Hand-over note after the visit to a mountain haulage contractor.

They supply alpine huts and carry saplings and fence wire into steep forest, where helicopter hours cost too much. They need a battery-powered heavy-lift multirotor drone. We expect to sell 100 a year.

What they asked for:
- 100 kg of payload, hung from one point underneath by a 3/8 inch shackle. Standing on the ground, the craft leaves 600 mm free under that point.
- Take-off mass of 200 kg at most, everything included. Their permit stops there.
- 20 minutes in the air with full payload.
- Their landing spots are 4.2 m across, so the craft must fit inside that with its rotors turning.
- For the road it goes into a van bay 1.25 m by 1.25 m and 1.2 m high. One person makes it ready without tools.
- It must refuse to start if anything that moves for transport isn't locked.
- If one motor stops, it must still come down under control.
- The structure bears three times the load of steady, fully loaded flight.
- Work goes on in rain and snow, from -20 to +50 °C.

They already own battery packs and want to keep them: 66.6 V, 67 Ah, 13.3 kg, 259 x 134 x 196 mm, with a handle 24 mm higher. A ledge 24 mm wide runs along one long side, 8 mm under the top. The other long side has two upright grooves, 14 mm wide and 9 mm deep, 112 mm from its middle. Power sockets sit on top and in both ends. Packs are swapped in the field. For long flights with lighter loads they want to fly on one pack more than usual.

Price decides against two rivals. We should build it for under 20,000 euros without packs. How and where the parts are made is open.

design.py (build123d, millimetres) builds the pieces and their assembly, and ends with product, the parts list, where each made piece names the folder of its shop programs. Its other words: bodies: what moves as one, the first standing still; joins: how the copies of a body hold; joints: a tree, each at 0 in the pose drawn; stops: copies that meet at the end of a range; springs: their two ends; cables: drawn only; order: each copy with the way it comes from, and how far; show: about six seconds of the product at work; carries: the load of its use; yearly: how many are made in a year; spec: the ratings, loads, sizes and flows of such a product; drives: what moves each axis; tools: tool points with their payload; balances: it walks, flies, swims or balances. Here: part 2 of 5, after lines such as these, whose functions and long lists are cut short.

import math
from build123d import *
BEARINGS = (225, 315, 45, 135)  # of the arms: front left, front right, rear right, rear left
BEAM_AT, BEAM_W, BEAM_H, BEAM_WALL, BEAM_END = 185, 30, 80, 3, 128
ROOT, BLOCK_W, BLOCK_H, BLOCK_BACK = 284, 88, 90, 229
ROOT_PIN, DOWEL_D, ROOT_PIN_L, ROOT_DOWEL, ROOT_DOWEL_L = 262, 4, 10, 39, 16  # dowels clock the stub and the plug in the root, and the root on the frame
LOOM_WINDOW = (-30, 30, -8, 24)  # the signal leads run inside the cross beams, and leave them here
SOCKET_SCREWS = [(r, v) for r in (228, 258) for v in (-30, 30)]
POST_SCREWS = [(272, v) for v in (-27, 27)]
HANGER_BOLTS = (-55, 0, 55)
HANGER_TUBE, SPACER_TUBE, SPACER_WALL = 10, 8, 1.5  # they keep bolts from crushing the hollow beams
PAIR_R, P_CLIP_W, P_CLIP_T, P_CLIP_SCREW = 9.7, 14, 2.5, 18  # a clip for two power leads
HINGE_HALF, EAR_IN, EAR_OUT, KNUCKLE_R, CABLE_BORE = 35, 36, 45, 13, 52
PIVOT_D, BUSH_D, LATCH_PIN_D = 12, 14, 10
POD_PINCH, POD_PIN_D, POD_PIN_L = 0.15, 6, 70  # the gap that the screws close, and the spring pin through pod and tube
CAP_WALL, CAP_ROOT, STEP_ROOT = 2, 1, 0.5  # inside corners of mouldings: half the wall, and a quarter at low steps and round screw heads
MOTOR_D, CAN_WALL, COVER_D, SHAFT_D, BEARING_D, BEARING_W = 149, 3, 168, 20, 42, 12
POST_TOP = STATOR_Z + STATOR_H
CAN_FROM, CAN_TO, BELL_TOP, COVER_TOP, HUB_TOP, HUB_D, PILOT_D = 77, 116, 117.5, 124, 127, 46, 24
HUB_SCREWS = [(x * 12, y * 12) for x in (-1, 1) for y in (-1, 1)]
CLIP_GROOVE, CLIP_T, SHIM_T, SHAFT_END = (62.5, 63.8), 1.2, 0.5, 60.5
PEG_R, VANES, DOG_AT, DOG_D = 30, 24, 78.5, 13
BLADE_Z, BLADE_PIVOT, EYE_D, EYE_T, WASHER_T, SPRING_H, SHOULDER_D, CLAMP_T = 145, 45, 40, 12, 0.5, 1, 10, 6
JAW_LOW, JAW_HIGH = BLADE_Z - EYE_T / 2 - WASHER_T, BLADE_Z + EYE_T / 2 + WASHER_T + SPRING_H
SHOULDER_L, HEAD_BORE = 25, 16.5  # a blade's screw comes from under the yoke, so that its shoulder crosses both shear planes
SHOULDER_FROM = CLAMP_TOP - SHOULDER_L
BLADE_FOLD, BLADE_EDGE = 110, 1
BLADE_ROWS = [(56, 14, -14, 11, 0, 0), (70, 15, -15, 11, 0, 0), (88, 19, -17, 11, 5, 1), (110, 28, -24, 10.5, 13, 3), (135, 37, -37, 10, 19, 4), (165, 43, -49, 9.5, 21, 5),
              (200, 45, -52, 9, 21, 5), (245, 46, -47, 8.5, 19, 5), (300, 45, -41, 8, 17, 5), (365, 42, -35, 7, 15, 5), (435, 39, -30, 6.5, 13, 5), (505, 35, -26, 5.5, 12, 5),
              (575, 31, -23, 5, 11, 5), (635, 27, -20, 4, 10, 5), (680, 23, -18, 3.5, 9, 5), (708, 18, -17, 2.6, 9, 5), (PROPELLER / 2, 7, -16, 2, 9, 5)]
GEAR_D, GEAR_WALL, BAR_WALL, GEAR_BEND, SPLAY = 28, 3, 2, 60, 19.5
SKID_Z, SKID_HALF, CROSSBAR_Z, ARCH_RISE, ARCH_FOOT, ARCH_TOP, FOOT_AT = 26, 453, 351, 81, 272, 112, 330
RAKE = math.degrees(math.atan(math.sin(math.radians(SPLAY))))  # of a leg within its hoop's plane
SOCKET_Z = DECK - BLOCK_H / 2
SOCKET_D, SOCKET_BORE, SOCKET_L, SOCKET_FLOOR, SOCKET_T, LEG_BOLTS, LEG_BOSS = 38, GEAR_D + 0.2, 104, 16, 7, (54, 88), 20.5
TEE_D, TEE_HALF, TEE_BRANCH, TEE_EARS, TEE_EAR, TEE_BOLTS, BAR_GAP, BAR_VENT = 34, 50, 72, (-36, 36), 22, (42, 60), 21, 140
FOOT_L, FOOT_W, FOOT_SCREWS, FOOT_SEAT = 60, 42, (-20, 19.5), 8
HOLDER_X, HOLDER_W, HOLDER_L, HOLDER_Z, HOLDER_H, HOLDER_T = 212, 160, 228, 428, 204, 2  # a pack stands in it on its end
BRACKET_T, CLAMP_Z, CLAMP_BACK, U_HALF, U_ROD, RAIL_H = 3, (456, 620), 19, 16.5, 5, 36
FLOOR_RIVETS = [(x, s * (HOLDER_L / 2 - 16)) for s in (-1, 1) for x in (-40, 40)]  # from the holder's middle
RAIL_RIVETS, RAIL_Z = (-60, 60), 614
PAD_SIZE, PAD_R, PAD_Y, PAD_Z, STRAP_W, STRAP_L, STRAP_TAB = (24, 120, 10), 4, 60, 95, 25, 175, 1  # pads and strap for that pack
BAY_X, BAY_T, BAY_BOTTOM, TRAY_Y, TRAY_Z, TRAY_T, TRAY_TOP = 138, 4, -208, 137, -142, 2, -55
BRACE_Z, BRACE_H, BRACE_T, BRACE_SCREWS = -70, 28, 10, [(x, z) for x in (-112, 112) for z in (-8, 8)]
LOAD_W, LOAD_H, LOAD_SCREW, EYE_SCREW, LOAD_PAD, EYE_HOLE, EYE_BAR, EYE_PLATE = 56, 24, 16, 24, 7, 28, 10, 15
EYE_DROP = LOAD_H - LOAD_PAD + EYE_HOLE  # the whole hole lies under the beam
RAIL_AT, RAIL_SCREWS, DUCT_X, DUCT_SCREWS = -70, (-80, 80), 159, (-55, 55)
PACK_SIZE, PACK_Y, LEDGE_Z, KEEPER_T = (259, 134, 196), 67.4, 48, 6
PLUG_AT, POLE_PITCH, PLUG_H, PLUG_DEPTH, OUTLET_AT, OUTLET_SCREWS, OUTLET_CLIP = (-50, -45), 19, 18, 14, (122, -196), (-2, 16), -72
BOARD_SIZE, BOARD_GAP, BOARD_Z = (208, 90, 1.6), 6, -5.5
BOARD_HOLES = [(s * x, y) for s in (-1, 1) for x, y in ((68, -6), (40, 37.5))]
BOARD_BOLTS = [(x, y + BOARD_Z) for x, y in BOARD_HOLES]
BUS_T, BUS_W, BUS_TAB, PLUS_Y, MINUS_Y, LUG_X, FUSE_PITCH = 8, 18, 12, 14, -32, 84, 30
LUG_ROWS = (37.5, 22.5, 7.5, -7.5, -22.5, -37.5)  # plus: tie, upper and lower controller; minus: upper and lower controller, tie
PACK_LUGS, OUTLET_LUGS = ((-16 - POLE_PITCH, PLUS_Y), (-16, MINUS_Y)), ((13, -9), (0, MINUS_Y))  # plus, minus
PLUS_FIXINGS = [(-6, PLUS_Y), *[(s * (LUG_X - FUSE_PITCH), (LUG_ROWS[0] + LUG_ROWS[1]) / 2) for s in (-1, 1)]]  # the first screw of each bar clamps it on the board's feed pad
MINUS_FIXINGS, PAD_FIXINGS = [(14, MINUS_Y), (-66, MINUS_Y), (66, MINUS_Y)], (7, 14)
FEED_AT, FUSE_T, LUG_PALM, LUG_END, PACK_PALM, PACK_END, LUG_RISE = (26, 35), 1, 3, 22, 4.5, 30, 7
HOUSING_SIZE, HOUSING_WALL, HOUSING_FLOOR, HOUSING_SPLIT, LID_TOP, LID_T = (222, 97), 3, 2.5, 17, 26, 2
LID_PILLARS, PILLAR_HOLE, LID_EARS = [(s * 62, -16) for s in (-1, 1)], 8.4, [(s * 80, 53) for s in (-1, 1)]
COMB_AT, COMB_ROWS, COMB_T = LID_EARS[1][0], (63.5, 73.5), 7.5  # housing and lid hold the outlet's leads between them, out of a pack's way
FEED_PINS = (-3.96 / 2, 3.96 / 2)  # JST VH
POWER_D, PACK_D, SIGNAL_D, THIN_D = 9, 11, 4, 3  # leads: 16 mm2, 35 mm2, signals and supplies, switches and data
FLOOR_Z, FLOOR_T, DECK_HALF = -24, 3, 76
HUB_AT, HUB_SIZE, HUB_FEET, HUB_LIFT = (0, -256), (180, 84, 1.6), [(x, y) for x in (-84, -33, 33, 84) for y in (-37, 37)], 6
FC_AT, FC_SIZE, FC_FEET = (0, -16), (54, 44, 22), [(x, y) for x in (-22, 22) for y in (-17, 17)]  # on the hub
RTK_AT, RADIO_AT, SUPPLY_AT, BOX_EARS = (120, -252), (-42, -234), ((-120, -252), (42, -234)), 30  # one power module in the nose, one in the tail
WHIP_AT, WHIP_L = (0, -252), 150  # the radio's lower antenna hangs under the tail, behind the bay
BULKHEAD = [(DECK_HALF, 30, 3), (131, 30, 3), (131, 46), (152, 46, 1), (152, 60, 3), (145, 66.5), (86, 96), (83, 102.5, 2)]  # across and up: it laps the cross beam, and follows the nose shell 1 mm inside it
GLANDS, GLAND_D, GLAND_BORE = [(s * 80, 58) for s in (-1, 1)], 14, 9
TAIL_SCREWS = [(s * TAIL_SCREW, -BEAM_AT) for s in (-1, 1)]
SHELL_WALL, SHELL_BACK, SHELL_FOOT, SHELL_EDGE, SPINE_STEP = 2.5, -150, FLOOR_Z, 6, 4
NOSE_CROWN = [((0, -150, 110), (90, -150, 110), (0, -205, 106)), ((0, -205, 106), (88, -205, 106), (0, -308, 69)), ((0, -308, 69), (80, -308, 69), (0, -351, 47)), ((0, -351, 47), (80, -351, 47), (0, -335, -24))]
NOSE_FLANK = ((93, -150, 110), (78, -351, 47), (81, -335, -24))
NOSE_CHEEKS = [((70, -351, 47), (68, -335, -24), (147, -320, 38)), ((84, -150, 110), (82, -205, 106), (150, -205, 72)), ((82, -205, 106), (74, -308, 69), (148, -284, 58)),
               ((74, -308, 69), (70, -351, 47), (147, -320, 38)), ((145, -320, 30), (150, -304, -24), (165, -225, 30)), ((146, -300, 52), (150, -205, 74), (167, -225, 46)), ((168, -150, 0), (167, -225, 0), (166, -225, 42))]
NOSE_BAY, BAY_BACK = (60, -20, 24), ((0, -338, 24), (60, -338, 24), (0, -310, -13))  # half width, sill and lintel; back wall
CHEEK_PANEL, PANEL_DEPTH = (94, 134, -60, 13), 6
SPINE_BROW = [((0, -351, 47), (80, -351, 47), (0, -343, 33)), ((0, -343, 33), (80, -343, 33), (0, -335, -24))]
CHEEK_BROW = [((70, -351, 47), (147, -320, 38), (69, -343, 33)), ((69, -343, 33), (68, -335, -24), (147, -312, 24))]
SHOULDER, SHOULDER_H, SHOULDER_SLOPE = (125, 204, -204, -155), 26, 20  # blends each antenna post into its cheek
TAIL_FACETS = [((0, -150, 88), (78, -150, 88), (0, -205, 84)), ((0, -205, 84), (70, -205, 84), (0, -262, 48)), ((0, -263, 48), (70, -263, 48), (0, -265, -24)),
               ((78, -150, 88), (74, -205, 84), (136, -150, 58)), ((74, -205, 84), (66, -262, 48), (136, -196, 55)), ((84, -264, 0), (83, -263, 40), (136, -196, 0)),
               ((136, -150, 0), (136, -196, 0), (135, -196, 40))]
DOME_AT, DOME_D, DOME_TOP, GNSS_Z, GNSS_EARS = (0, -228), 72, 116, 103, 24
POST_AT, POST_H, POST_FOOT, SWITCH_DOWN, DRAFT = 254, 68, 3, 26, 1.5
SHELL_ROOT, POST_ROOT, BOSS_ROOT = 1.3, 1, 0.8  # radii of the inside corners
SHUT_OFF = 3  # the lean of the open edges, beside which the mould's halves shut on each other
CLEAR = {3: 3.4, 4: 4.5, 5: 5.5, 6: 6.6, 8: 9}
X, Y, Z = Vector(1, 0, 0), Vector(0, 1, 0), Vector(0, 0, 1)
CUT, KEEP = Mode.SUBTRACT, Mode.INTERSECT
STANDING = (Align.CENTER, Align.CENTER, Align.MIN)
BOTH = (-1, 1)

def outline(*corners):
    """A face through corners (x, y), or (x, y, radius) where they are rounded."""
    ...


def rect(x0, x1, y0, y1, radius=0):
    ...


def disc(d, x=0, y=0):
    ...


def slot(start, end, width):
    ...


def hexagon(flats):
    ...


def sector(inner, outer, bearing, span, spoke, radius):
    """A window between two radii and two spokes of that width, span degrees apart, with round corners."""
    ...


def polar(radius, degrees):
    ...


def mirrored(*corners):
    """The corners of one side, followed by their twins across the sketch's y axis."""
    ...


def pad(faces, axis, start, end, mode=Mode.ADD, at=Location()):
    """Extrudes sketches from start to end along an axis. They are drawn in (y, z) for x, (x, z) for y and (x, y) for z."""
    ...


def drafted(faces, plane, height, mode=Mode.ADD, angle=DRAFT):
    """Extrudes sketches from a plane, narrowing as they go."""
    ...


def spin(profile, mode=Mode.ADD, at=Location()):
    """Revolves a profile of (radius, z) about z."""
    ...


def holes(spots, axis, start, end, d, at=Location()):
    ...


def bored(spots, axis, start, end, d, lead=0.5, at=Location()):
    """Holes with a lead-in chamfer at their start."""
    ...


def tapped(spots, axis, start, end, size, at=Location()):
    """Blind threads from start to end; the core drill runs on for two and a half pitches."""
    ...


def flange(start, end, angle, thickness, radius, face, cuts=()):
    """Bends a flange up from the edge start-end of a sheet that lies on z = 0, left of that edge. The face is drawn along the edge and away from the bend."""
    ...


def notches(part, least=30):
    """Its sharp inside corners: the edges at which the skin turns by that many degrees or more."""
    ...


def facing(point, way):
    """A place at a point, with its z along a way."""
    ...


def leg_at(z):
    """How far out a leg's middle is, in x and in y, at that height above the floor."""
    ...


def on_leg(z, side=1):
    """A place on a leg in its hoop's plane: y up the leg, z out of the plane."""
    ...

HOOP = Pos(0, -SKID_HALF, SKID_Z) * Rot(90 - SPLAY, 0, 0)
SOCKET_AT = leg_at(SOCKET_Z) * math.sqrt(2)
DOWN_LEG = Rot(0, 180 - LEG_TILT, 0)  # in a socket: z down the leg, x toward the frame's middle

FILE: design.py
# Pressed 0.05 tight in the bell; k5 in the upper bearing; f6 in the lower, whose ring the wave washer pushes home while its retaining compound cures, so that it can't creep
SHAFT_SEATS = [(SHAFT_D / 2 + over, z) for over, z in ((0.425, HUB_TOP), (0.025, HUB_TOP - 0.4), (0.025, POST_TOP + 2), (0.005, POST_TOP + 1), (0.005, POST_TOP - BEARING_W - 1), (-0.013, POST_TOP - BEARING_W - 2))]
SLIDE_R = SHAFT_SEATS[-1][0]
SHAFT_PROFILE = [(0, HUB_TOP + 3), (PILOT_D / 2 - 0.53, HUB_TOP + 3), (PILOT_D / 2 - 0.03, HUB_TOP + 2.5), (PILOT_D / 2 - 0.03, HUB_TOP), *SHAFT_SEATS,
                 (SLIDE_R, CLIP_GROOVE[1]), (9.5, CLIP_GROOVE[1]), (9.5, CLIP_GROOVE[0]), (SLIDE_R, CLIP_GROOVE[0]), (SLIDE_R, SHAFT_END + 0.5), (SLIDE_R - 0.5, SHAFT_END), (0, SHAFT_END)]


def make_motor_shaft():
    """Groove for a DIN 471 circlip, 20 mm; the head pilots the blade clamp."""
    with BuildPart() as shaft:
        spin(SHAFT_PROFILE)
    return shaft.part


CAN_R = MOTOR_D / 2 - CAN_WALL
CAN_PROFILE = [(CAN_R, CAN_FROM + 0.5), (CAN_R + 0.5, CAN_FROM), (MOTOR_D / 2 - 0.5, CAN_FROM), (MOTOR_D / 2, CAN_FROM + 0.5), (MOTOR_D / 2, BELL_TOP), (CAN_R + 0.5, BELL_TOP),
               (CAN_R + 0.5, CAN_TO), (CAN_R, CAN_TO - 0.5)]
DOGS = [polar(DOG_AT, 120 * k) for k in range(3)]
BELL_UNDER, SKIRT_Z, SKIRT_IN, SKIRT_R = CAN_TO - 4, CAN_TO - 9, CAN_R - 4, CAN_R + 0.048
BELL_PROFILE = [(SHAFT_D / 2, POST_TOP), (13.2, POST_TOP), (13.2, SKIRT_Z), (SKIRT_R - 0.5, SKIRT_Z), (SKIRT_R, SKIRT_Z + 0.5), (SKIRT_R, CAN_TO), (MOTOR_D / 2, CAN_TO), (MOTOR_D / 2, BELL_TOP),
                (HUB_D / 2, BELL_TOP), (HUB_D / 2, HUB_TOP - 0.5), (HUB_D / 2 - 0.5, HUB_TOP), (SHAFT_D / 2 + 0.5, HUB_TOP), (SHAFT_D / 2, HUB_TOP - 0.5)]


def make_rotor_can():
    """Shrunk 0.1 tight on the bell's skirt, so that it still grips at -20 C; three dogs lie in notches of the bell's rim"""
    with BuildPart() as can:
        spin(CAN_PROFILE)
        pad((disc(MOTOR_D + 2) - [disc(DOG_D - 0.3, *spot) for spot in DOGS]).face(), "z", CAN_TO, BELL_TOP, CUT)
    return can.part


def make_rotor_bell():
    """Of 6061, which doesn't crack in the weather under the shaft's lasting hoop stress: 155 MPa in the boss, against a yield of 275."""
    with BuildPart() as bell:
        spin(BELL_PROFILE)
        pad((disc(2 * SKIRT_IN) - disc(2 * BELL_PROFILE[1][0])).face(), "z", SKIRT_Z, BELL_UNDER, CUT)
        pad([sector(HUB_D / 2 + 4, SKIRT_IN - 0.5, 60 * k + 30, 60, 9, 6.5) for k in range(6)], "z", BELL_UNDER, BELL_TOP, CUT)
        holes(HUB_SCREWS, "z", BELL_UNDER, HUB_TOP, 5)
        holes([(s * PEG_R, 0) for s in BOTH], "z", BELL_UNDER, BELL_TOP, 4.5)
        holes(DOGS, "z", CAN_TO, BELL_TOP, DOG_D)
    return bell.part


COVER_UNDER = COVER_TOP - 2.5


def make_fan_cover():
    """Sheds rain and pumps air out of the motor. Two pegs drive it, and the blade clamp holds it down."""
    with BuildPart() as cover:
        spin([(HUB_D / 2 + 0.2, COVER_UNDER), (COVER_D / 2, COVER_UNDER), (COVER_D / 2 - 0.1, COVER_TOP - 1), (COVER_D / 2 - 1.5, COVER_TOP), (HUB_D / 2 + 3.5, COVER_TOP), (HUB_D / 2 + 3, HUB_TOP), (HUB_D / 2 + 0.4, HUB_TOP)])
        with BuildSketch(Plane.XY.offset(COVER_UNDER)):
            with PolarLocations(COVER_D / 2 - 19, VANES):
                Rectangle(36, 2)
        extrude(amount=BELL_TOP - COVER_UNDER, taper=2)
        with BuildSketch(Plane.XY.offset(COVER_UNDER)):
            with PolarLocations(PEG_R, 2):
                Circle(2.05)
        extrude(amount=BELL_UNDER + 2 - COVER_UNDER, taper=1)
    return cover.part


PIVOT_SPOTS = [(s * BLADE_PIVOT, 0) for s in BOTH]


def clamp_plan():
    tip = BLADE_PIVOT + 17
    return outline((-tip, -17, 16), (-26, -17, 12), (-14, -22, 12), (14, -22, 12), (26, -17, 12), (tip, -17, 16), (tip, 17, 16), (26, 17, 12), (14, 22, 12), (-14, 22, 12), (-26, 17, 12), (-tip, 17, 16))


def make_blade_yoke():
    """The clamp's lower half, on the propeller seat: four M5 round a 24 mm pilot. Each blade screw's shoulder sits 5 deep in it."""
    with BuildPart() as yoke:
        pad(clamp_plan(), "z", HUB_TOP, JAW_LOW)
        pad(disc(43), "z", JAW_LOW, JAW_HIGH)
        bored([(0, 0)], "z", HUB_TOP, JAW_HIGH, PILOT_D)
        holes(HUB_SCREWS, "z", HUB_TOP, JAW_HIGH, CLEAR[5])
        holes(PIVOT_SPOTS, "z", HUB_TOP, SHOULDER_FROM, HEAD_BORE)
        bored(PIVOT_SPOTS, "z", SHOULDER_FROM, JAW_LOW, SHOULDER_D, 0.3)
    return yoke.part


def make_blade_plate():
    with BuildPart() as plate:
        pad(clamp_plan(), "z", 0, CLAMP_T)
        pad([slot((s * 26, -7), (s * 26, 7), 9) for s in BOTH], "z", 0, CLAMP_T, CUT)
        holes([(0, 0)], "z", 0, CLAMP_T, 16)
        holes(HUB_SCREWS, "z", 0, CLAMP_T, CLEAR[5])
        bored(PIVOT_SPOTS, "z", 0, CLAMP_T, SHOULDER_D, 0.3)
    return plate.part


AEROFOIL = [(0, 0), (0.05, 0.55), (0.17, 0.9), (0.36, 1), (0.6, 0.82), (0.82, 0.45), (1, 0)]  # share of the chord, share of the thickness


def mean_line(row, share, hand):
    """The point midway between a blade's two faces, at a share of the chord."""
    radius, lead, trail, _, pitch, camber = row
    y = lead + (trail - lead) * share
    return Vector(radius - BLADE_PIVOT, hand * y, y * math.tan(math.radians(pitch)) + camber / 100 * (lead - trail) * 4 * share * (1 - share))


def blade_section(row, hand):
    def skin(side):
        return [mean_line(row, share, hand) + Z * side * (BLADE_EDGE + (row[3] - BLADE_EDGE) * full) / 2 for share, full in AEROFOIL]

    back, face = skin(1), skin(-1)
    steps = list(range(len(AEROFOIL)))
    return Face(Wire([Edge.make_spline(back, parameters=steps), Edge.make_line(back[-1], face[-1]), Edge.make_spline(face[::-1], parameters=steps), Edge.make_line(face[0], back[0])]))


def blade(hand):
    """A stock blade of carbon laminate on a foam core. Neck and eye are solid, with a steel bush laid in."""
    r, half, bore = EYE_D / 2, EYE_T / 2, SHOULDER_D / 2 + 0.02
    with BuildPart() as wing:
        loft([blade_section(row, hand) for row in BLADE_ROWS])
        spin([(bore, 0.4 - half), (bore + 0.4, -half), (r - 0.5, -half), (r, 0.5 - half), (r, half - 0.5), (r - 0.5, half), (bore + 0.4, half), (bore, half - 0.4)])
    return wing.part


def make_ccw_blade():
    return blade(1)


def make_cw_blade():
    return blade(-1)


# ---- Landing gear
def socket_body(stock=0):
    """Without its holes; stock is left on the face that bears on the frame."""
    with BuildPart() as socket:
        spin([(0, -12), (SOCKET_D / 2 + 3, -12), (SOCKET_D / 2, 44), (SOCKET_D / 2, SOCKET_L - 1.5), (SOCKET_D / 2 - 1.5, SOCKET_L), (0, SOCKET_L)], at=DOWN_LEG)
        pad(rect(-60, 60, -60, 60), "z", -1, 40, CUT)
        pad(rect(-28, 36, -38, 38, 9), "z", -SOCKET_T, stock)
        fillet(socket.edges(Select.NEW), 1.5)
        pad(outline((-27, -3), (10, -3), (10, -46), (2, -46), (-12, -18, 30)), "y", -3, 3)
        fillet(socket.edges(Select.NEW), 1)
        pad([disc(13, 0, s) for s in LEG_BOLTS], "x", -LEG_BOSS, LEG_BOSS, at=DOWN_LEG)
        fillet(socket.edges(Select.NEW), 1)
    return socket.part


def make_gear_socket():
    with BuildPart() as socket:
        add(socket_body())
        bored([(0, 0)], "z", SOCKET_L, SOCKET_FLOOR, SOCKET_BORE, 1, DOWN_LEG)
        holes([(0, s) for s in LEG_BOLTS], "x", -LEG_BOSS, LEG_BOSS, CLEAR[6], DOWN_LEG)
        holes([(r - SOCKET_AT, v) for r, v in SOCKET_SCREWS], "z", -SOCKET_T, 0, CLEAR[6])
    return socket.part


def hoop_corners():
    top = (on_leg(SOCKET_Z) * Pos(0, -SOCKET_FLOOR)).position
    return mirrored((top.X, top.Y), (SKID_HALF, 0), (ARCH_FOOT, 0), (ARCH_TOP, ARCH_RISE))


def leg_bolt_places():
    """In a hoop's plane; z points out along the bolt."""
    return [HOOP.inverse() * Rot(0, 0, bearing) * Pos(SOCKET_AT, 0, SOCKET_Z) * DOWN_LEG * Pos(0, 0, s) * Rot(0, -90, 0) for bearing in BEARINGS[:2] for s in LEG_BOLTS]


def make_gear_hoop():
    """Bent solution-treated, and then aged to T6."""
    with BuildPart() as hoop:
        with BuildLine() as path:
            FilletPolyline(*hoop_corners(), radius=GEAR_BEND)
        with BuildSketch(Plane(path.wire() @ 0, z_dir=path.wire() % 0)):
            Circle(GEAR_D / 2)
            Circle(GEAR_D / 2 - GEAR_WALL, mode=CUT)
        sweep(path=path.wire())
        for place in leg_bolt_places():
            holes([(0, 0)], "z", -GEAR_D, GEAR_D, 6.8, place)
    return hoop.part


BAR_HALF = round(leg_at(CROSSBAR_Z) - BAR_GAP)
BAR_HOLES = [s * x for s in BOTH for x in (BAR_VENT, *[leg_at(CROSSBAR_Z) - bolt for bolt in TEE_BOLTS])]


def make_crossbar():
    """One in each hoop, and two that keep the hoops from spreading."""
    with BuildPart() as bar:
        pad(disc(GEAR_D), "x", -BAR_HALF, BAR_HALF)
        holes([(0, 0)], "x", -BAR_HALF, BAR_HALF, GEAR_D - 2 * BAR_WALL)
        holes([(x, 0) for x in BAR_HOLES], "z", -GEAR_D, GEAR_D, CLEAR[4])
    return bar.part


TEE_EAR_SPOTS = [tuple((Rot(0, 0, RAKE) * Pos(TEE_EAR, y)).position)[:2] for y in TEE_EARS]
TEE_SEAT, TEE_PAD, TEE_ROOT = 4, TEE_D / 2, 1.5


def sleeve(start, end):
    """The outside of a tee's shell along z, with its ends drafted."""
    return [(0, start), (GEAR_D / 2, start), (TEE_D / 2, start + 1), (TEE_D / 2, end - 1), (GEAR_D / 2, end), (0, end)]


TEE_AXES = [Rot(0, 0, RAKE) * Rot(90, 0, 0), Rot(0, -90, 0)]  # along the leg, and along the crossbar


def tee_half(side):
    """Half of the tee on a right-hand leg: in front of the hoop's plane for side 1, behind it for -1."""
    leg, bar = TEE_AXES
    with BuildPart() as tee:
        spin(sleeve(-TEE_HALF, TEE_HALF), at=leg)
        spin([(r - 0.2 * bool(r > GEAR_D / 2), z) for r, z in sleeve(0, TEE_BRANCH)], at=bar)
        pad(outline((-24, 38), (6 - TEE_BRANCH, 15), (6 - TEE_BRANCH, -15), (0, -42)), "z", -2.8, 2.8)
        drafted([slot((0, y), (TEE_EAR, y), 12) for y in TEE_EARS], Plane(Rot(0, 0, RAKE)), side * TEE_SEAT, angle=3)
        pad(rect(-100, 100, -100, 100), "z", 0.3 * side, -30 * side, CUT)
        fillet(notches(tee.part, 5), TEE_ROOT)
        drafted(slot((-TEE_BOLTS[0], 0), (-TEE_BOLTS[1], 0), 10), Plane.XY.offset(side), side * (TEE_PAD - 1))
        holes([(0, 0)], "z", -60, 60, GEAR_D, leg)
        holes([(0, 0)], "z", 0, 80, GEAR_D - 0.02, bar)
        holes([*TEE_EAR_SPOTS, *[(-x, 0) for x in TEE_BOLTS]], "z", -30, 30, CLEAR[4])
    return tee.part


def make_tee_half_a():
    return tee_half(1)


def make_tee_half_b():
    return tee_half(-1)


def side_branch(side):
    """A place on a tee's half, with z along the bar to the other hoop and x along its bolts."""
    return Rot(90 * side - 90 - side * SPLAY, 0, 0)


def corner_half(side):
    """The inner half of a tee has a socket for the side bar."""
    here = side_branch(side)
    with BuildPart() as corner:
        add(tee_half(side))
        spin([(r - 0.2 * bool(r > GEAR_D / 2), z) for r, z in sleeve(7, TEE_BRANCH)], at=here)
        pad(slot((0, TEE_BOLTS[0]), (0, TEE_BOLTS[1]), 10), "x", -TEE_PAD, TEE_PAD, at=here)
        holes([(0, 0)], "z", -60, 60, GEAR_D, TEE_AXES[0])
        holes([(0, 0)], "z", 0, 80, GEAR_D - 0.02, TEE_AXES[1])
        bored([(0, 0)], "z", TEE_BRANCH, BAR_GAP - 1, SOCKET_BORE, 0.5, here)
        holes([(0, z) for z in TEE_BOLTS], "x", -TEE_PAD, TEE_PAD, CLEAR[4], here)
    return corner.part


def make_corner_half_a():
    return corner_half(1)


def make_corner_half_b():
    return corner_half(-1)


def make_foot_half():
    with BuildPart() as foot:
        pad(outline(*mirrored((FOOT_L / 2, -SKID_Z, 2), (FOOT_L / 2, 3, 2), (20, 5, 3), (6, 25, 3))), "y", 0.3, FOOT_W / 2)
        pad(outline((0, -SKID_Z), (FOOT_W / 2, -SKID_Z, 3), (FOOT_W / 2, 8, 14), (FOOT_SEAT + 2, 25, 2), (0, 25)), "x", -FOOT_L, FOOT_L, KEEP)
        holes([(0, 0)], "x", -FOOT_L, FOOT_L, GEAR_D)
        holes([(0, z) for z in FOOT_SCREWS], "y", FOOT_SEAT, FOOT_W, 8.6)
        holes([(0, z) for z in FOOT_SCREWS], "y", 0, FOOT_SEAT, CLEAR[4])
    return foot.part


# ---- Side holders
def chevrons(centre, half, low, high):
    """Slanted slots that run across a wall's four corners."""
    middle, cuts = (low + high) / 2, []
    for sx in BOTH:
        for sz in BOTH:
            for z, run in ((middle + sz * (high - middle - 46), 26), (middle + sz * (high - middle - 80), 52)):
                cuts.append(slot((centre + sx * half, z), (centre + sx * (half - run), z + sz * run * 0.85), 9))
            cuts.append(slot((centre + sx * (half - 28), middle + sz * 14), (centre + sx * 13, middle + sz * (14 + (half - 41) * 0.85)), 9))
    return cuts


def make_holder_half():
    """An end wall with a long wall and a foot bent from it; two are welded into a box. The end wall lies on z = 0, the box's floor on y = 0."""
    t, bend = HOLDER_T, 2 * HOLDER_T
    half = HOLDER_W / 2
    with BuildPart() as wall:
        pad(rect(t - half, half - bend, bend, HOLDER_H), "z", 0, t)
        pad(chevrons(0, half - 18, 0, HOLDER_H), "z", 0, t, CUT)
        long = HOLDER_L - bend
        rivets = [disc(4.2, RAIL_Z - HOLDER_Z - bend - 4, HOLDER_L / 2 - bend + y) for y in (0, *RAIL_RIVETS)]
        slots = [Rot(0, 0, 90) * cut for cut in chevrons(HOLDER_L / 2 - bend, HOLDER_L / 2 - 30, 28 - HOLDER_H, 0)]
        flange((half - bend, bend + 4), (half - bend, HOLDER_H), 90, t, t, rect(0, HOLDER_H - bend - 4, 0, long), rivets + slots)
        foot = 2 * half - 20
        flange((10 - half, bend), (half - 10, bend), 90, t, t, outline((0, 0), (foot, 0), (foot, 26, 4), (0, 26, 4)), [disc(4.2, foot / 2 + x, HOLDER_L / 2 - bend + y) for x, y in FLOOR_RIVETS if y < 0])
    return wall.part


def make_holder_pad():
    """Four of them narrow a holder to the pack's width"""
    width, height, thickness = PAD_SIZE
    with BuildPart() as cushion:
        pad(rect(-width / 2, width / 2, -height / 2, height / 2, PAD_R), "z", 0, thickness)
    return cushion.part


def tab_face(z):
    """How far out in y the face of a bracket's tab is at that height: it lies behind the leg, parallel to the hoop."""
    return leg_at(z) - CLAMP_BACK / math.cos(math.radians(SPLAY))


def u_bolt_spots(z):
    """Where a right-hand front U-bolt passes through its tab."""
    return [(HOOP * on_leg(z) * Pos(s * U_HALF, 0, -CLAMP_BACK)) for s in BOTH]


HOLDER_MID = HOLDER_X + HOLDER_W / 2
SHELF = Pos(HOLDER_MID, 0, HOLDER_Z - BRACKET_T)
RAIL = Plane((HOLDER_X - BRACKET_T, 0, RAIL_Z), x_dir=Y, z_dir=X).location
REAR = Rot(0, 0, 180)


def u_bolt_holes(place, z):
    for spot in u_bolt_spots(z):
        for end in (spot, facing((spot.position.X, -spot.position.Y, spot.position.Z), (0, *polar(1, SPLAY)))):
            holes([(0, 0)], "z", -BRACKET_T - 1, 1, 6, place.inverse() * end)


def make_holder_shelf():
    t, bend = BRACKET_T, 90 + SPLAY
    end = tab_face(HOLDER_Z - t) - 2 * t * math.tan(math.radians(bend / 2))
    inner, tab_in, tab_out, outer = -HOLDER_W / 2, -20, 40, 52
    near, far = (inner + 8, HOLDER_L / 2 + 10), (tab_in - 4, end - 22)
    with BuildPart() as shelf:
        side = [(outer, HOLDER_L / 2), (tab_out, end), (tab_in, end), (tab_in, end - 14), far, near, (inner, HOLDER_L / 2)]
        pad(outline(*side, *[(x, -y) for x, y in side[::-1]]), "z", 0, t)
        for s in BOTH:
            flange(*((tab_out, s * end), (tab_in, s * end))[::s], bend, t, t, outline((0, 0), (tab_out - tab_in, 0), (tab_out - tab_in, 36, 6), (0, 36, 6)))
            length = math.dist(near, far)
            flange(*[(x, s * y) for x, y in (far, near)[::s]], 90, t, t, outline((0, 0), (length, 0), (length, 24, 4), (0, 24, 4)))
            pad([slot((round(-44 + 0.28 * (y - 124)), s * y), (round(34 - 0.07 * (y - 124)), s * y), 12) for y in range(124, 250, 24)], "z", 0, t, CUT)
        pad([slot((-58, y), (30, y), 18) for y in range(-56, 57, 28)], "z", 0, t, CUT)
        holes(FLOOR_RIVETS, "z", 0, t, 4.2)
        u_bolt_holes(SHELF, CLAMP_Z[0])
    return shelf.part


def make_holder_rail():
    t, half = BRACKET_T, RAIL_H / 2
    back = 2 * t / math.cos(math.radians(SPLAY))
    low, high = (tab_face(RAIL_Z - half) - back, -half), (tab_face(RAIL_Z + half) - back, half)
    length = math.dist(low, high)
    with BuildPart() as rail:
        pad(outline(*mirrored(low, high)), "z", 0, t)
        for s in BOTH:
            flange(*[(s * y, z) for y, z in (low, high)[::s]], 90, t, t, outline((0, 0), (length, 0), (length, 54, 6), (0, 54, 6)))
        pad([slot((s * 112, 0), (s * 186, 0), 14) for s in BOTH], "z", 0, t, CUT)
        holes([(y, 0) for y in (0, *RAIL_RIVETS)], "z", 0, t, 4.2)
        u_bolt_holes(RAIL, CLAMP_Z[1])
    return rail.part


def make_leg_saddle():
    with BuildPart() as saddle:
        pad(rect(-23, 23, -CLAMP_BACK, -7, 1.5), "y", -7, 7)
        holes([(0, 0)], "y", -7, 7, GEAR_D)
        holes([(s * U_HALF, 0) for s in BOTH], "z", -CLAMP_BACK, 0, CLEAR[5])
    return saddle.part


# ---- Battery bay and load point
BAY_SIDE = Plane((BAY_X, 0, 0), x_dir=Y, z_dir=X).location
LOAD_Z = TRAY_Z - LOAD_H / 2

BRACE_Y = TRAY_Y + BRACE_T / 2


def make_bay_side():
    """Hangs under a side beam, and carries the packs and the load beam."""
    radius, half = 6, 80
    top, end = -BEAM_H / 2 - BAY_T - radius, BRACE_Y + 8
    out = BAY_X + BAY_T + radius
    with BuildPart() as side:
        pad(outline(*mirrored((half, top), (half + 6, top - 3), (end, top - 3, 4), (end, BAY_BOTTOM, 6), (102, BAY_BOTTOM, 8), (66, LOAD_Z - 16, 12))), "z", 0, BAY_T)
        width = BEAM_AT + BEAM_W / 2 - out
        cuts = [disc(CLEAR[6], half + y, BEAM_AT - out) for y in HANGER_BOLTS] + [disc(3.3, half + y, DUCT_X - out) for y in DUCT_SCREWS]
        leaf = flange((half, top), (-half, top), 90, BAY_T, radius, outline((0, 0), (2 * half, 0), (2 * half, width, 5), (0, width, 5)), cuts)
        holes([(half + y, DUCT_X - out) for y in DUCT_SCREWS], "z", 0, BAY_T, 4, leaf)
        pad([outline((s * 36, -136, 8), (s * 72, -90, 8), (s * 126, -90, 8), (s * 126, -160, 8), (s * 84, -160, 8)) for s in BOTH] + [outline((-40, -80, 8), (40, -80, 8), (0, -132, 8))], "z", 0, BAY_T, CUT)
        holes([(s * LOAD_SCREW, LOAD_Z) for s in BOTH], "z", 0, BAY_T, CLEAR[8])
        holes([(s * BRACE_Y, BRACE_Z + z) for s in BOTH for z in (-7, 7)], "z", 0, BAY_T, CLEAR[5])
        holes([(y, RAIL_AT) for y in RAIL_SCREWS], "z", 0, BAY_T, CLEAR[3])
        holes([(OUTLET_AT[0], OUTLET_AT[1] + z) for z in OUTLET_SCREWS], "z", 0, BAY_T, CLEAR[4])
        holes([(OUTLET_AT[0] - P_CLIP_SCREW, OUTLET_CLIP)], "z", 0, BAY_T, 4)
    return side.part


def make_bay_brace():
    with BuildPart() as brace:
        pad(rect(-BAY_X, BAY_X, -BRACE_H / 2, BRACE_H / 2), "y", -BRACE_T / 2, BRACE_T / 2)
        pad(rect(-100, 100, 3 - BRACE_H / 2, BRACE_H / 2 - 3, 6.5), "y", -2, BRACE_T / 2, CUT)
        holes(BRACE_SCREWS, "y", -BRACE_T, BRACE_T, CLEAR[4])
        for s in BOTH:
            tapped([(0, z) for z in (-7, 7)], "x", s * BAY_X, s * (BAY_X - 12), 5)
    return brace.part


def make_pack_tray():
    """Its walls end under the boards, so that a driver reaches their screws when the packs are out."""
    t, half = TRAY_T, BAY_X - 2
    edge, height = TRAY_Y - 2 * t, TRAY_TOP - TRAY_Z - 2 * t
    with BuildPart() as tray:
        pad(rect(-half, half, -edge, edge), "z", 0, t)
        pad([slot((x - 40, s * y), (x + 40, s * y), 14) for x in (-64, 64) for s in BOTH for y in (44, 66, 88, 110)], "z", 0, t, CUT)
        holes([(s * EYE_SCREW, 0) for s in BOTH], "z", 0, t, 20)
        vents = [outline((half + x - 15, 14, 9), (half + x + 15, 14, 9), (half + x + 15, 51, 2), (half + x - 15, 51, 2)) for x in (-98, -33, 33, 98)]
        drains = [slot((half + start, 7), (half + end, 7), 5) for start, end in ((-126, -94), (-58, 58), (94, 126))]
        screws = [disc(CLEAR[4], half + x, BRACE_Z + z - TRAY_Z - 2 * t) for x, z in BRACE_SCREWS]
        for s in BOTH:
            flange((s * half, s * edge), (-s * half, s * edge), 90, t, t, outline((0, 0), (2 * half, 0), (2 * half, height - 10), (2 * half - 24, height, 6), (24, height, 6), (0, height - 10)), vents + drains + screws)
    return tray.part


def make_load_beam():
    half, top = LOAD_W / 2, LOAD_H / 2
    with BuildPart() as bar:
        pad(rect(-BAY_X, BAY_X, -half, half), "z", -top, top)
        pad(rect(22 - BAY_X, BAY_X - 22, 5 - half, half - 5, 8.5), "z", -top, top - LOAD_PAD, CUT)
        pad([rect(s * 80 - 30, s * 80 + 30, -14, 14, 8.5) for s in BOTH], "z", -top, top, CUT)
        for s in BOTH:
            spin([(0, top), (8.96, top), (4.5, top - 4.46), (4.5, 0), (0, 0)], CUT, Pos(s * EYE_SCREW, 0))
            tapped([(y * LOAD_SCREW, 0) for y in BOTH], "x", s * BAY_X, s * (BAY_X - 16), 8)
    return bar.part


def make_load_eye():
    """Takes a hook, or a 3/8 inch shackle by its pin or its bow"""
    half, middle, r = EYE_SCREW + 9, EYE_HOLE / 2 - EYE_DROP, EYE_HOLE / 2
    with BuildPart() as eye:
        pad(outline(*mirrored((half, 0), (half, -20, 12), (r, -EYE_DROP - EYE_BAR, 20))), "z", 0, EYE_PLATE)
        spin([(0, 0), (r + 2, 0), (r, 2), (r, EYE_PLATE - 2), (r + 2, EYE_PLATE), (0, EYE_PLATE)], CUT, Pos(0, middle))
        tapped([(s * EYE_SCREW, EYE_PLATE / 2) for s in BOTH], "y", 0, -15, 8)
    return eye.part


RAIL_T, RAIL_L, STRIP_T = 7, 200, 1


def make_pack_rail():
    """Its ramp centres a pack before that reaches the tray's nuts"""
    with BuildPart() as rail:
        pad(outline((0, -10), (0, 30), (-0.8, 30), (-RAIL_T, 16), (-RAIL_T, -10)), "y", -RAIL_L / 2, RAIL_L / 2)
        holes([(y, 0) for y in RAIL_SCREWS], "x", -RAIL_T, 0, 3)
    return rail.part


def make_rail_strip():
    """Cuts a pack's play to 0.5 at each end, and gives way to a long pack"""
    with BuildPart() as strip:
        pad(rect(-RAIL_L / 2, RAIL_L / 2, -10, 16), "x", -RAIL_T - STRIP_T, -RAIL_T)
    return strip.part


DUCT_W, DUCT_WALL, DUCT_L = 20, 2, 150


def make_cable_duct():
    half = DUCT_W / 2
    with BuildPart() as duct:
        pad(rect(-half, half, 0, DUCT_W), "y", -DUCT_L / 2, DUCT_L / 2)
        pad(rect(DUCT_WALL - half, half - DUCT_WALL, DUCT_WALL, DUCT_W), "y", -DUCT_L / 2, DUCT_L / 2, CUT)
        holes([(0, y) for y in DUCT_SCREWS], "z", 0, DUCT_WALL, CLEAR[4])
    return duct.part


def make_pack_keeper():
    """Lies on the ledges of both packs"""
    with BuildPart() as keeper:
        pad(outline(*mirrored((BEAM_AT + 12, -12, 6), (BEAM_AT + 12, 12, 6))[:2], (130, 22, 20), (-130, 22, 20), (-BEAM_AT - 12, 12, 6), (-BEAM_AT - 12, -12, 6), (-130, -22, 20), (130, -22, 20)), "z", 0, KEEPER_T)
        holes([(s * BEAM_AT, 0) for s in BOTH], "z", 0, KEEPER_T, 7)
    return keeper.part


# ---- Boards, decks and shells
SIDE_LUGS = [Pos(s * LUG_X, row) * Rot(0, 0, 90 - 90 * s) for s in BOTH for row in LUG_ROWS]
FUSE_PADS = SIDE_LUGS[:3] + SIDE_LUGS[6:9] + [Pos(*OUTLET_LUGS[0])]
FUSES = [place * Rot(0, 0, 180) for place in FUSE_PADS[:-1]] + FUSE_PADS[-1:]  # from the pad toward the plus bar
FUSE_ENDS = [tuple((place * Pos(FUSE_PITCH, 0)).position)[:2] for place in FUSES]
PAD_SCREWS = [tuple((place * Pos(x, 0)).position)[:2] for place in FUSE_PADS for x in PAD_FIXINGS]


def make_distribution_board():
    """Carries the bus bars and fuses, and the power module's fused feed with its surge diode; no motor current flows in its copper."""
    length, width, thickness = BOARD_SIZE
    with BuildPart() as board:
        pad(rect(-length / 2, length / 2, -width / 2, width / 2, 3), "z", 0, thickness)
        holes(BOARD_HOLES, "z", 0, thickness, 4.3)
        holes(PLUS_FIXINGS + MINUS_FIXINGS + PAD_SCREWS, "z", 0, thickness, 3.2)
        holes(LID_PILLARS, "z", 0, thickness, PILLAR_HOLE)
        holes([(FEED_AT[0] + x, FEED_AT[1]) for x in FEED_PINS], "z", 0, thickness, 1.7)
    return board.part


def make_plus_bar():
    """96 mm2 of copper at its narrowest; it feeds ties, controllers and outlet through fuses."""
    tab, post, low, high = BUS_TAB / 2, LUG_X - FUSE_PITCH, PLUS_Y - BUS_W / 2, PLUS_Y + BUS_W / 2
    tie, (x, y) = LUG_ROWS[0], FUSE_ENDS[-1]
    arm = [(post + tab, LUG_ROWS[2] - tab, 2), (post + tab, tie + tab, 2), (post - tab, tie + tab, 2), (post - tab, high, 2)]
    outlet = [(x - tab, low, 2), (x - tab, y - tab, 2), (x + tab, y - tab, 2), (x + tab, LUG_ROWS[2] - tab, 2)]
    with BuildPart() as bar:
        pad(outline(*outlet, *mirrored(*arm), (tab - post, LUG_ROWS[2] - tab, 1), (tab - post, low, 2)), "z", 0, BUS_T)
        holes(FUSE_ENDS, "z", 0, BUS_T, 5)
        holes(PACK_LUGS[:1], "z", 0, BUS_T, 8)
        holes(PLUS_FIXINGS, "z", 0, BUS_T, 3)
    return bar.part


def make_minus_bar():
    tab, low, high = BUS_TAB / 2, MINUS_Y - BUS_W / 2, MINUS_Y + BUS_W / 2
    post = [(LUG_X - tab, low, 1), (LUG_X - tab, LUG_ROWS[5] - tab, 1), (LUG_X + tab, LUG_ROWS[5] - tab, 2), (LUG_X + tab, LUG_ROWS[3] + tab, 2), (LUG_X - tab, LUG_ROWS[3] + tab, 2), (LUG_X - tab, high, 2)]
    with BuildPart() as bar:
        pad(outline(*mirrored(*post)), "z", 0, BUS_T)
        holes([(s * LUG_X, row) for s in BOTH for row in LUG_ROWS[3:]] + [OUTLET_LUGS[1]], "z", 0, BUS_T, 5)
        holes(PACK_LUGS[1:], "z", 0, BUS_T, 8)
        holes(MINUS_FIXINGS, "z", 0, BUS_T, 3)
    return bar.part


def make_fuse_pad():
    """One screw clamps a fuse's blade and its lead's lug on it."""
    tab = BUS_TAB / 2
    with BuildPart() as block:
        pad(rect(-tab, PAD_FIXINGS[1] + 4, -tab, tab, 2), "z", 0, BUS_T)
        holes([(0, 0)], "z", 0, BUS_T, 5)
        holes([(x, 0) for x in PAD_FIXINGS], "z", 0, BUS_T, 3)
    return block.part


def housing_plan(inset=0):
    length, width = HOUSING_SIZE
    return rect(inset - length / 2, length / 2 - inset, inset - width / 2, width / 2 - inset, 5 - inset)


def lead_ways():
    """Each lead lies half in the housing and half in its lid, and is bedded in silicone."""
    length, width = HOUSING_SIZE

    def notches(places):
        return [face for at, d in places for face in (disc(d, at, HOUSING_SPLIT), rect(at - d / 2, at + d / 2, HOUSING_SPLIT, HOUSING_SPLIT + 2))]

    top = [(x, PACK_D) for x, _ in PACK_LUGS] + [(x, POWER_D) for x, _ in OUTLET_LUGS] + [(FEED_AT[0], SIGNAL_D)]
    pad(notches(top), "y", width / 2 - HOUSING_WALL, width / 2, CUT)
    for s in BOTH:
        pad(notches([(row, POWER_D) for row in LUG_ROWS]), "x", s * (length / 2 - HOUSING_WALL), s * length / 2, CUT)


def comb(side):
    """The housing's half for side -1, the lid's for side 1. Its end slopes, to fend a pack off."""
    foot, end, back = HOUSING_SIZE[1] / 2 - 1, COMB_ROWS[1] + 7, HOUSING_SPLIT + side * COMB_T
    pad(outline((foot, HOUSING_SPLIT), (end, HOUSING_SPLIT), (end, HOUSING_SPLIT + side * 4), (end - 5, back), (foot, back)), "x", COMB_AT - 6, COMB_AT + 6)
    holes([(row, HOUSING_SPLIT) for row in COMB_ROWS], "x", COMB_AT - 6, COMB_AT + 6, POWER_D)


def make_board_housing():
    """Keeps rain, fingers and the frame from the live parts; it drains at its lower wall."""
    floor, foot = HOUSING_FLOOR - BOARD_GAP, -HOUSING_SIZE[1] / 2
    with BuildPart() as housing:
        pad([housing_plan(), *[disc(10, *spot) for spot in LID_EARS]], "z", -BOARD_GAP, HOUSING_SPLIT)
        comb(-1)
        pad(housing_plan(HOUSING_WALL / 2 + 0.1), "z", HOUSING_SPLIT, HOUSING_SPLIT + 2)
        pad(housing_plan(HOUSING_WALL), "z", floor, LID_TOP, CUT)
        pad([disc(13, *spot) for spot in BOARD_HOLES], "z", floor, 0)
        pad([disc(7.8, *spot) for spot in LID_PILLARS], "z", floor, HOUSING_SPLIT)
        holes(BOARD_HOLES, "z", -BOARD_GAP, 0, SPACER_TUBE + 0.4)
        holes(LID_PILLARS + LID_EARS, "z", HOUSING_SPLIT - 10, HOUSING_SPLIT, 2.3)
        holes([(s * 96, floor + 2) for s in BOTH], "y", foot, foot + HOUSING_WALL, 3)
        lead_ways()
    return housing.part


def make_board_lid():
    """Its sloping edge guides a pack past it."""
    seat = HOUSING_SPLIT + 2.5
    with BuildPart() as lid:
        pad(housing_plan(), "z", HOUSING_SPLIT, LID_TOP)
        chamfer(lid.edges().group_by(Axis.Z)[-1], 2)
        pad([disc(10, *spot) for spot in LID_EARS], "z", HOUSING_SPLIT, seat)
        comb(1)
        pad(housing_plan(HOUSING_WALL), "z", HOUSING_SPLIT, LID_TOP - LID_T, CUT)
        pad(housing_plan(HOUSING_WALL / 2 - 0.1), "z", HOUSING_SPLIT, HOUSING_SPLIT + 2.3, CUT)
        pad([disc(10, *spot) for spot in LID_PILLARS], "z", HOUSING_SPLIT, LID_TOP)
        holes(LID_PILLARS + LID_EARS, "z", seat, LID_TOP, 6.4)
        holes(LID_PILLARS + LID_EARS, "z", HOUSING_SPLIT, seat, CLEAR[3])
        lead_ways()
    return lid.part


def make_hub_board():
    """Carries the flight controller, which plugs straight into it, and a sealed socket for every lead. It is varnished on both sides."""
    length, width, thickness = HUB_SIZE
    with BuildPart() as board:
        pad(rect(-length / 2, length / 2, -width / 2, width / 2, 3), "z", 0, thickness)
        holes(HUB_FEET + spots(FC_AT, FC_FEET), "z", 0, thickness, 3.2)
    return board.part


def spots(middle, offsets):
    return [(middle[0] + x, middle[1] + y) for x, y in offsets]


def box_ears(middle, turn=0):
    return spots(middle, [polar(s * BOX_EARS, turn) for s in BOTH])


BEAM_FACE = -BEAM_AT - BEAM_W / 2
FLOOR = Pos(0, BEAM_FACE, FLOOR_Z - FLOOR_T)


def deck(corners, threads, wall, glands=(), studs=()):
    """The floor under a shell, bolted to a cross beam by its flange"""
    t, half, here = FLOOR_T, DECK_HALF, Pos(0, -BEAM_FACE)
    edge, upright = BEAM_FACE - 2 * t, Pos(half, -FLOOR_Z - t)
    with BuildPart() as floor:
        pad(outline(*mirrored((half, edge), (half + 4, edge - 4), *corners)), "z", 0, t, at=here)
        cuts = [*[disc(CLEAR[4], *spot) for spot in BOARD_BOLTS], *[disc(GLAND_D, *spot) for spot in glands], rect(*LOOM_WINDOW, 8)]
        flange((half, -2 * t), (-half, -2 * t), 90, t, t, upright * outline(*mirrored((half, FLOOR_Z + t), *wall)), [upright * cut for cut in cuts])
        holes(threads, "z", 0, t, 3, here)
        if studs:
            holes(studs, "z", 0, t, CLEAR[6], here)
    return floor.part


def make_nose_deck():
    """Its flange rises as a bulkhead, and shuts the shell's open back against rain."""
    return deck([(134, -210, 3), (159, -232, 5), (145, -299, 8), (78, -331, 8)], spots(HUB_AT, HUB_FEET) + box_ears(RTK_AT, 90) + box_ears(SUPPLY_AT[0], 90), BULKHEAD, glands=GLANDS)


def make_tail_deck():
    return deck([(123, -210, 2), (83, -263, 5)], box_ears(RADIO_AT) + box_ears(SUPPLY_AT[1]), [(DECK_HALF, BEAM_H / 2 - 1, 5)], studs=[WHIP_AT])


def facet(points, side=1):
    """The plane through three points, facing out of the shell."""
    a, b, c = [Vector(side * x, y, z) for x, y, z in points]
    normal = (b - a).cross(c - a).normalized()
    normal *= math.copysign(1, normal.dot(a - Vector(0, -200, 20)))
    return Plane(a, x_dir=Z.cross(normal), z_dir=normal)


def faceted(facets, wall, sunk=0):
    """The solid inside the facets and their mirrored twins, with round edges, less a wall; it runs on past the shell's open back and foot."""
    with BuildPart() as hull:
        pad(rect(-200, 200, -400, SHELL_BACK + 20), "z", SHELL_FOOT - 20, 150)
        for points in facets:
            for s in BOTH if points[0][0] else [1]:
                split(bisect_by=facet(points, s).offset(-SHELL_EDGE - sunk), keep=Keep.BOTTOM)
        offset(amount=SHELL_EDGE - wall, kind=Kind.ARC)
    return hull.part


def recess(face, front, floor, depth, radius):
    """The room of a window along y, from that y to a round-edged floor at a depth under a facet."""
    with BuildPart() as window:
        drafted(face, Plane.XZ.offset(-front), -55, angle=3)
        split(bisect_by=floor.offset(-depth), keep=Keep.TOP)
        fillet(window.faces().filter_by(floor).edges(), radius)
    return window.part


def under_brow(hull, brow, depth):
    """Takes off what lies before both facets of a brow, sunk by a depth."""
    for s in BOTH if brow[0][0][0] else [1]:
        with BuildPart() as chip:
            pad(rect(-200, 200, -400, -280), "z", SHELL_FOOT - 30, 60)
            for points in brow:
                split(bisect_by=facet(points, s).offset(-depth), keep=Keep.TOP)
        hull -= chip.part
    return hull


POSTS = [Rot(0, 0, bearing) * Pos(POST_AT, 0, BLOCK_H / 2) for bearing in BEARINGS[:2]]


def nose_body(wall):
    """A raised spine between two cheeks, with a dome on top, a brow and a bay in front, a sunk panel in each cheek and a post for each antenna."""
    r, (near, far, low, high), (half, sill, lintel) = DOME_D / 2 - wall, CHEEK_PANEL, NOSE_BAY
    cheeks = under_brow(faceted(NOSE_CROWN + NOSE_CHEEKS, wall, SPINE_STEP), CHEEK_BROW, SPINE_STEP + wall)
    panels = [recess(rect(*sorted((s * (near - wall), s * (far + wall))), low, high + wall, 6 + wall), -338, facet(CHEEK_BROW[1], s), SPINE_STEP + PANEL_DEPTH + wall, SHELL_ROOT + wall) for s in BOTH]
    bay = recess(rect(-half - wall, half + wall, sill - 2 * wall, lintel + wall, 4 + wall), -350, facet(BAY_BACK), wall, SHELL_ROOT)
    with BuildPart() as nose:
        add(under_brow(cheeks, SPINE_BROW, SPINE_STEP + wall))
        add(under_brow(faceted([*NOSE_CROWN, NOSE_FLANK], wall), SPINE_BROW, 1.1 * wall))
        pad(rect(-200, 200, -400, SHELL_BACK + 10 + wall), "z", SHELL_FOOT - 2 * wall, 150, KEEP)
        if not wall:
            fillet(notches(nose.part), SHELL_ROOT)
        for window in (*panels, bay):
            add(window, mode=CUT)
            if wall:
                fillet([edge for edge in nose.edges(Select.NEW) if edge.center().Z > SHELL_FOOT - wall], SHELL_ROOT)
        spin([(0, 70), (r + 5, 70), (r - 4, DOME_TOP - wall, 8 - wall), (0, DOME_TOP - wall)], at=Pos(*DOME_AT))
        fillet(nose.edges(Select.NEW), SHELL_ROOT + wall)
        for s, post in zip(BOTH, POSTS):
            drafted(rect(*sorted(s * x for x in (SHOULDER[0], SHOULDER[1] - 1.1 * wall)), SHOULDER[2] + 1.1 * wall, SHOULDER[3] - 1.1 * wall, 18 - wall), Plane.XY.offset(BLOCK_H / 2), SHOULDER_H - wall, angle=SHOULDER_SLOPE)
            spin([(0, -wall), (28.3 - wall, -wall), (28.2 - wall, POST_FOOT - 1), (21 - wall, 18 - wall / 3, 20), (17 - wall, POST_H - wall, 4 - wall), (0, POST_H - wall)], at=post)
            if not wall:
                pad(outline((-30, -28, 14), (29, -40, 6), (29, 40, 6), (-30, 28, 14)), "z", 0, POST_FOOT, at=post)
        if not wall:
            fillet([edge for edge in notches(nose.part) if abs(edge.center().X) > SHOULDER[0] and edge.center().Z > BLOCK_H / 2 + 1], POST_ROOT)
    return nose.part


def frame_room():
    """What a shell leaves free for the frame and the leads, and all behind it."""
    under, back = Plane.XY.offset(BLOCK_H / 2), Plane((0, SHELL_BACK - 1, BLOCK_H / 2), z_dir=(0, *polar(1, -SHUT_OFF)))
    with BuildPart() as room:
        pad(rect(-300, 300, -200, -90), "z", -BLOCK_H, DOME_TOP + 4)
        split(bisect_by=back, keep=Keep.TOP)
        drafted(rect(-140, 140, BEAM_FACE - 1, -100), under, -90, angle=-SHUT_OFF)
        for bearing in BEARINGS[:2]:
            drafted(Rot(0, 0, bearing) * rect(BLOCK_BACK - 40, ROOT + 30, -BLOCK_W / 2 - 1, BLOCK_W / 2 + 1), under, -90, angle=-SHUT_OFF)
    return room.part


def open_shell():
    pad(rect(-250, 250, -400, -100), "z", SHELL_FOOT, 150, KEEP)
    add(frame_room(), mode=CUT)
    pad(outline(*mirrored((76, SHELL_BACK + 3), (60, -173, 6))), "z", 60, 150, CUT)


def make_nose_shell():
    gnss = spots(DOME_AT, [(s * GNSS_EARS, 0) for s in BOTH])
    with BuildPart() as shell:
        add(nose_body(0))
        add(nose_body(SHELL_WALL), mode=CUT)
        open_shell()
        fillet([edge for edge in notches(shell.part) if edge.center().Y < BAY_BACK[2][1] + 20 or edge.center().Z > BLOCK_H / 2 + POST_FOOT], SHELL_ROOT)
        drafted([disc(6, *spot) for spot in gnss], Plane.XY.offset(DOME_TOP - 1.5), GNSS_Z + 1.5 - DOME_TOP)
        fillet(notches(shell.part).filter_by_position(Axis.Z, GNSS_Z, DOME_TOP), BOSS_ROOT)
        drafted([disc(2.4, *spot) for spot in gnss], Plane.XY.offset(GNSS_Z), DOME_TOP - SHELL_WALL - GNSS_Z, CUT, 0.5)
        for post in POSTS:
            holes([(0, 0)], "z", 0, POST_H, CLEAR[6], post)
            holes([(r - POST_AT, v) for r, v in POST_SCREWS], "z", 0, POST_FOOT, CLEAR[4], post)
    return shell.part


SWITCH = facet(TAIL_FACETS[2]).location * Pos(0, -SWITCH_DOWN)


def tail_body():
    with BuildPart() as tail:
        add(faceted(TAIL_FACETS, 0))
        drafted([disc(7, *spot) for spot in TAIL_SCREWS], Plane.XY.offset(BEAM_H / 2 + SHELL_WALL), 60, CUT, -DRAFT)
        fillet(notches(tail.part), STEP_ROOT)
    return tail.part


def make_tail_shell():
    """Its two screws lie in wells on the cross beam, and go into the corner blocks"""
    body = tail_body()
    with BuildPart() as wells:
        drafted([disc(11, *spot) for spot in TAIL_SCREWS], Plane.XY.offset(BEAM_H / 2), 45, angle=-DRAFT)
        add(body, mode=KEEP)
    with BuildPart() as shell:
        add(body)
        add(faceted(TAIL_FACETS, SHELL_WALL), mode=CUT)
        open_shell()
        add(wells.part)
        fillet([edge for edge in notches(shell.part) if edge.center().Z > BLOCK_H / 2 + SHELL_WALL], SHELL_ROOT)
        holes(TAIL_SCREWS, "z", 0, 60, CLEAR[3])
        holes([(0, 0)], "z", -SHELL_WALL - 1, 1, 12.4, SWITCH)
    return shell.part


# ---- Standard parts
def socket_key(flats, top, depth):
    pad(hexagon(flats), "z", top - depth, top, CUT)


def shank(d, length):
    tip = min(0.12 * d, 0.6)
    return [(d / 2, tip - length), (d / 2 - tip, -length), (0, -length)]


def make_screw(standard, d, length):
    key = {3: 2.5, 4: 3, 5: 4, 6: 5, 8: 6}[d]
    with BuildPart() as screw:
        if standard == "ISO4762":
            r = {3: 5.5, 4: 7, 5: 8.5, 6: 10, 8: 13}[d] / 2
            spin([(0, d), (0.9 * r, d), (r, 0.9 * d), (r, 0), (d / 2, 0), *shank(d, length)])
            socket_key(key, d, 0.55 * d)
        elif standard == "ISO7380":
            r, high = {3: 5.7, 4: 7.6, 5: 9.5, 6: 10.5, 8: 14}[d] / 2, 0.55 * d
            spin([(0, high), (0.42 * r, high), (0.9 * r, 0.4 * high), (r, 0.15 * high), (r, 0), (d / 2, 0), *shank(d, length)])
            socket_key(0.6 * d, high, 0.6 * high)
        elif standard == "ISO4017":
            spin([(0, 0), (d / 2, 0), *shank(d, length)])
            pad(hexagon(LOCK_NUTS[d][0]), "z", 0, round(0.65 * d))
        elif standard == "ISO10642":
            spin([(0, 0), (1.12 * d, 0), (d / 2, -0.62 * d), *shank(d, length)])
            socket_key(key - 1, 0, 0.44 * d)
    return screw.part


def make_tapping_screw(d, length):
    r, high = 0.945 * d, 0.83 * d
    with BuildPart() as screw:
        spin([(0, high), (0.68 * r, high), (r, 0.58 * high), (r, 0), (d / 2, 0), (d / 2, 0.8 * d - length), (0.1 * d, -length), (0, -length)])
        pad([rect(-0.5 * r, 0.5 * r, -0.4, 0.4), rect(-0.4, 0.4, -0.5 * r, 0.5 * r)], "z", high / 2, high, CUT)
    return screw.part


WASHER_M8 = (8.4, 16, 1.6)  # ISO 7089: bore, outside, thickness
LOCK_NUTS = {4: (7, 3.2, 5), 5: (8, 4.7, 6.2), 6: (10, 5.2, 7), 8: (13, 6.8, 9.2)}  # across flats, hexagon's height, whole height


def make_lock_nut(d):
    flats, low, high = LOCK_NUTS[d]
    with BuildPart() as nut:
        pad(hexagon(flats), "z", 0, low)
        spin([(0, low), (0.47 * flats, low), (0.4 * flats, high), (0, high)])
        holes([(0, 0)], "z", 0, high, d)
    return nut.part


def make_ring(bore, outside, height):
    with BuildPart() as ring:
        Cylinder(outside / 2, height, align=STANDING)
        Cylinder(bore / 2, height, align=STANDING, mode=CUT)
    return ring.part


def make_round(profile):
    with BuildPart() as piece:
        spin(profile)
    return piece.part


def make_rivet(d, grip):
    return make_round([(0, 0.6 * d), (0.55 * d, 0.42 * d), (0.875 * d, 0), (d / 2, 0), (d / 2, -grip), (0.875 * d, -grip), (0.55 * d, -grip - 0.42 * d), (0, -grip - 0.6 * d)])


def make_dowel(length):
    r = DOWEL_D / 2
    return make_round([(0, 0), (r - 0.6, 0), (r, 0.6), (r, length - 0.6), (r - 0.6, length), (0, length)])


def make_spring_pin():
    r = POD_PIN_D / 2 + 0.02
    return make_round([(1.8, 0), (r - 0.4, 0), (r, 1.2), (r, POD_PIN_L - 1.2), (r - 0.4, POD_PIN_L), (1.8, POD_PIN_L)])


def make_pivot_bush():
    """Its flange is the spacer between knuckle and ear."""
    bore, flange_t = PIVOT_D / 2 + 0.02, EAR_IN - HINGE_HALF - 0.05
    return make_round([(bore, -8), (BUSH_D / 2 - 0.2, -8), (BUSH_D / 2 + 0.02, -7.4), (BUSH_D / 2 + 0.02, 0), (10, 0), (10, flange_t), (bore, flange_t)])


def make_magnet(d):
    return make_round([(0, 0), (d / 2 - 0.15, 0), (d / 2, 0.2), (d / 2, 2.8), (d / 2 - 0.15, 3), (0, 3)])


def make_blade_spring():
    """Pressed from 1.4 to its fitted height, it clamps the blade with 370 N"""
    return make_round([(5.6, SPRING_H - 0.6), (10.9, 0), (11.25, 0), (11.25, 0.6), (5.95, SPRING_H), (5.6, SPRING_H)])


def make_keeper_nut():
    return make_round([(3, 0), (6, 0), (6, 7.8), (12, 7.8), (12, 13.8), (3, 13.8)])


# ISO 7379: head's diameter and height, key, thread and its length
SHOULDER_SCREWS = {4: (7, 3, 2, 3, 6), 5: (9, 4, 2.5, 4, 8), 10: (16, 7, 5, 8, 13)}


def make_shoulder_screw(d, length):
    head, high, key, size, thread_l = SHOULDER_SCREWS[d]
    with BuildPart() as screw:
        spin([(0, high), (head / 2 - 0.1 * high, high), (head / 2, 0.9 * high), (head / 2, 0), (d / 2 - 0.02, 0), (d / 2 - 0.02, -length), (size / 2, -length), *shank(size, length + thread_l)])
        socket_key(key, high, 0.57 * high)
    return screw.part


def make_circlip():
    low, high = CLIP_GROOVE[0], CLIP_GROOVE[0] + CLIP_T
    with BuildPart() as clip:
        pad([disc(24.4, 0, -0.3), rect(-5, 5, 8, 13.5, 2)], "z", low, high)
        pad([disc(19), rect(-1, 1, 0, 15), disc(2, -3, 11.5), disc(2, 3, 11.5)], "z", low, high, CUT)
    return clip.part


def make_loom_grommet():
    """Lines the window in a cross beam and its deck"""
    x0, x1, z0, z1 = LOOM_WINDOW
    with BuildPart() as grommet:
        pad(rect(*LOOM_WINDOW, 8), "y", 0, FLOOR_T + BEAM_WALL + 1)
        pad(rect(x0 - 2, x1 + 2, z0 - 2, z1 + 2, 10), "y", -1.5, 0)
        pad(rect(x0 + 1.5, x1 - 1.5, z0 + 1.5, z1 - 1.5, 6.5), "y", -2, 10, CUT)
    return grommet.part


def make_bulkhead_grommet():
    """Its leads are bedded in silicone"""
    bore, r = GLAND_BORE / 2, GLAND_D / 2 - 0.05
    return make_round([(bore, -FLOOR_T - 1), (r, -FLOOR_T - 1), (r, 0), (r + 2.5, 0), (r + 2.5, 1.5), (bore, 1.5)])


def make_strap(buckle):
    """One end of a lashing strap. It hangs inside an empty holder from its anchor plate."""
    half = STRAP_W / 2
    with BuildPart() as strap:
        pad(rect(-half, half, -20, 8, 4), "z", 0, STRAP_TAB)
        pad(rect(-half, half, -STRAP_L, -12), "z", 0, 1.5)
        if buckle:
            pad(rect(-half - 3, half + 3, -STRAP_L, 36 - STRAP_L, 3), "z", 0, 9)
        holes([(0, 0)], "z", 0, STRAP_TAB, 4.2)
    return strap.part
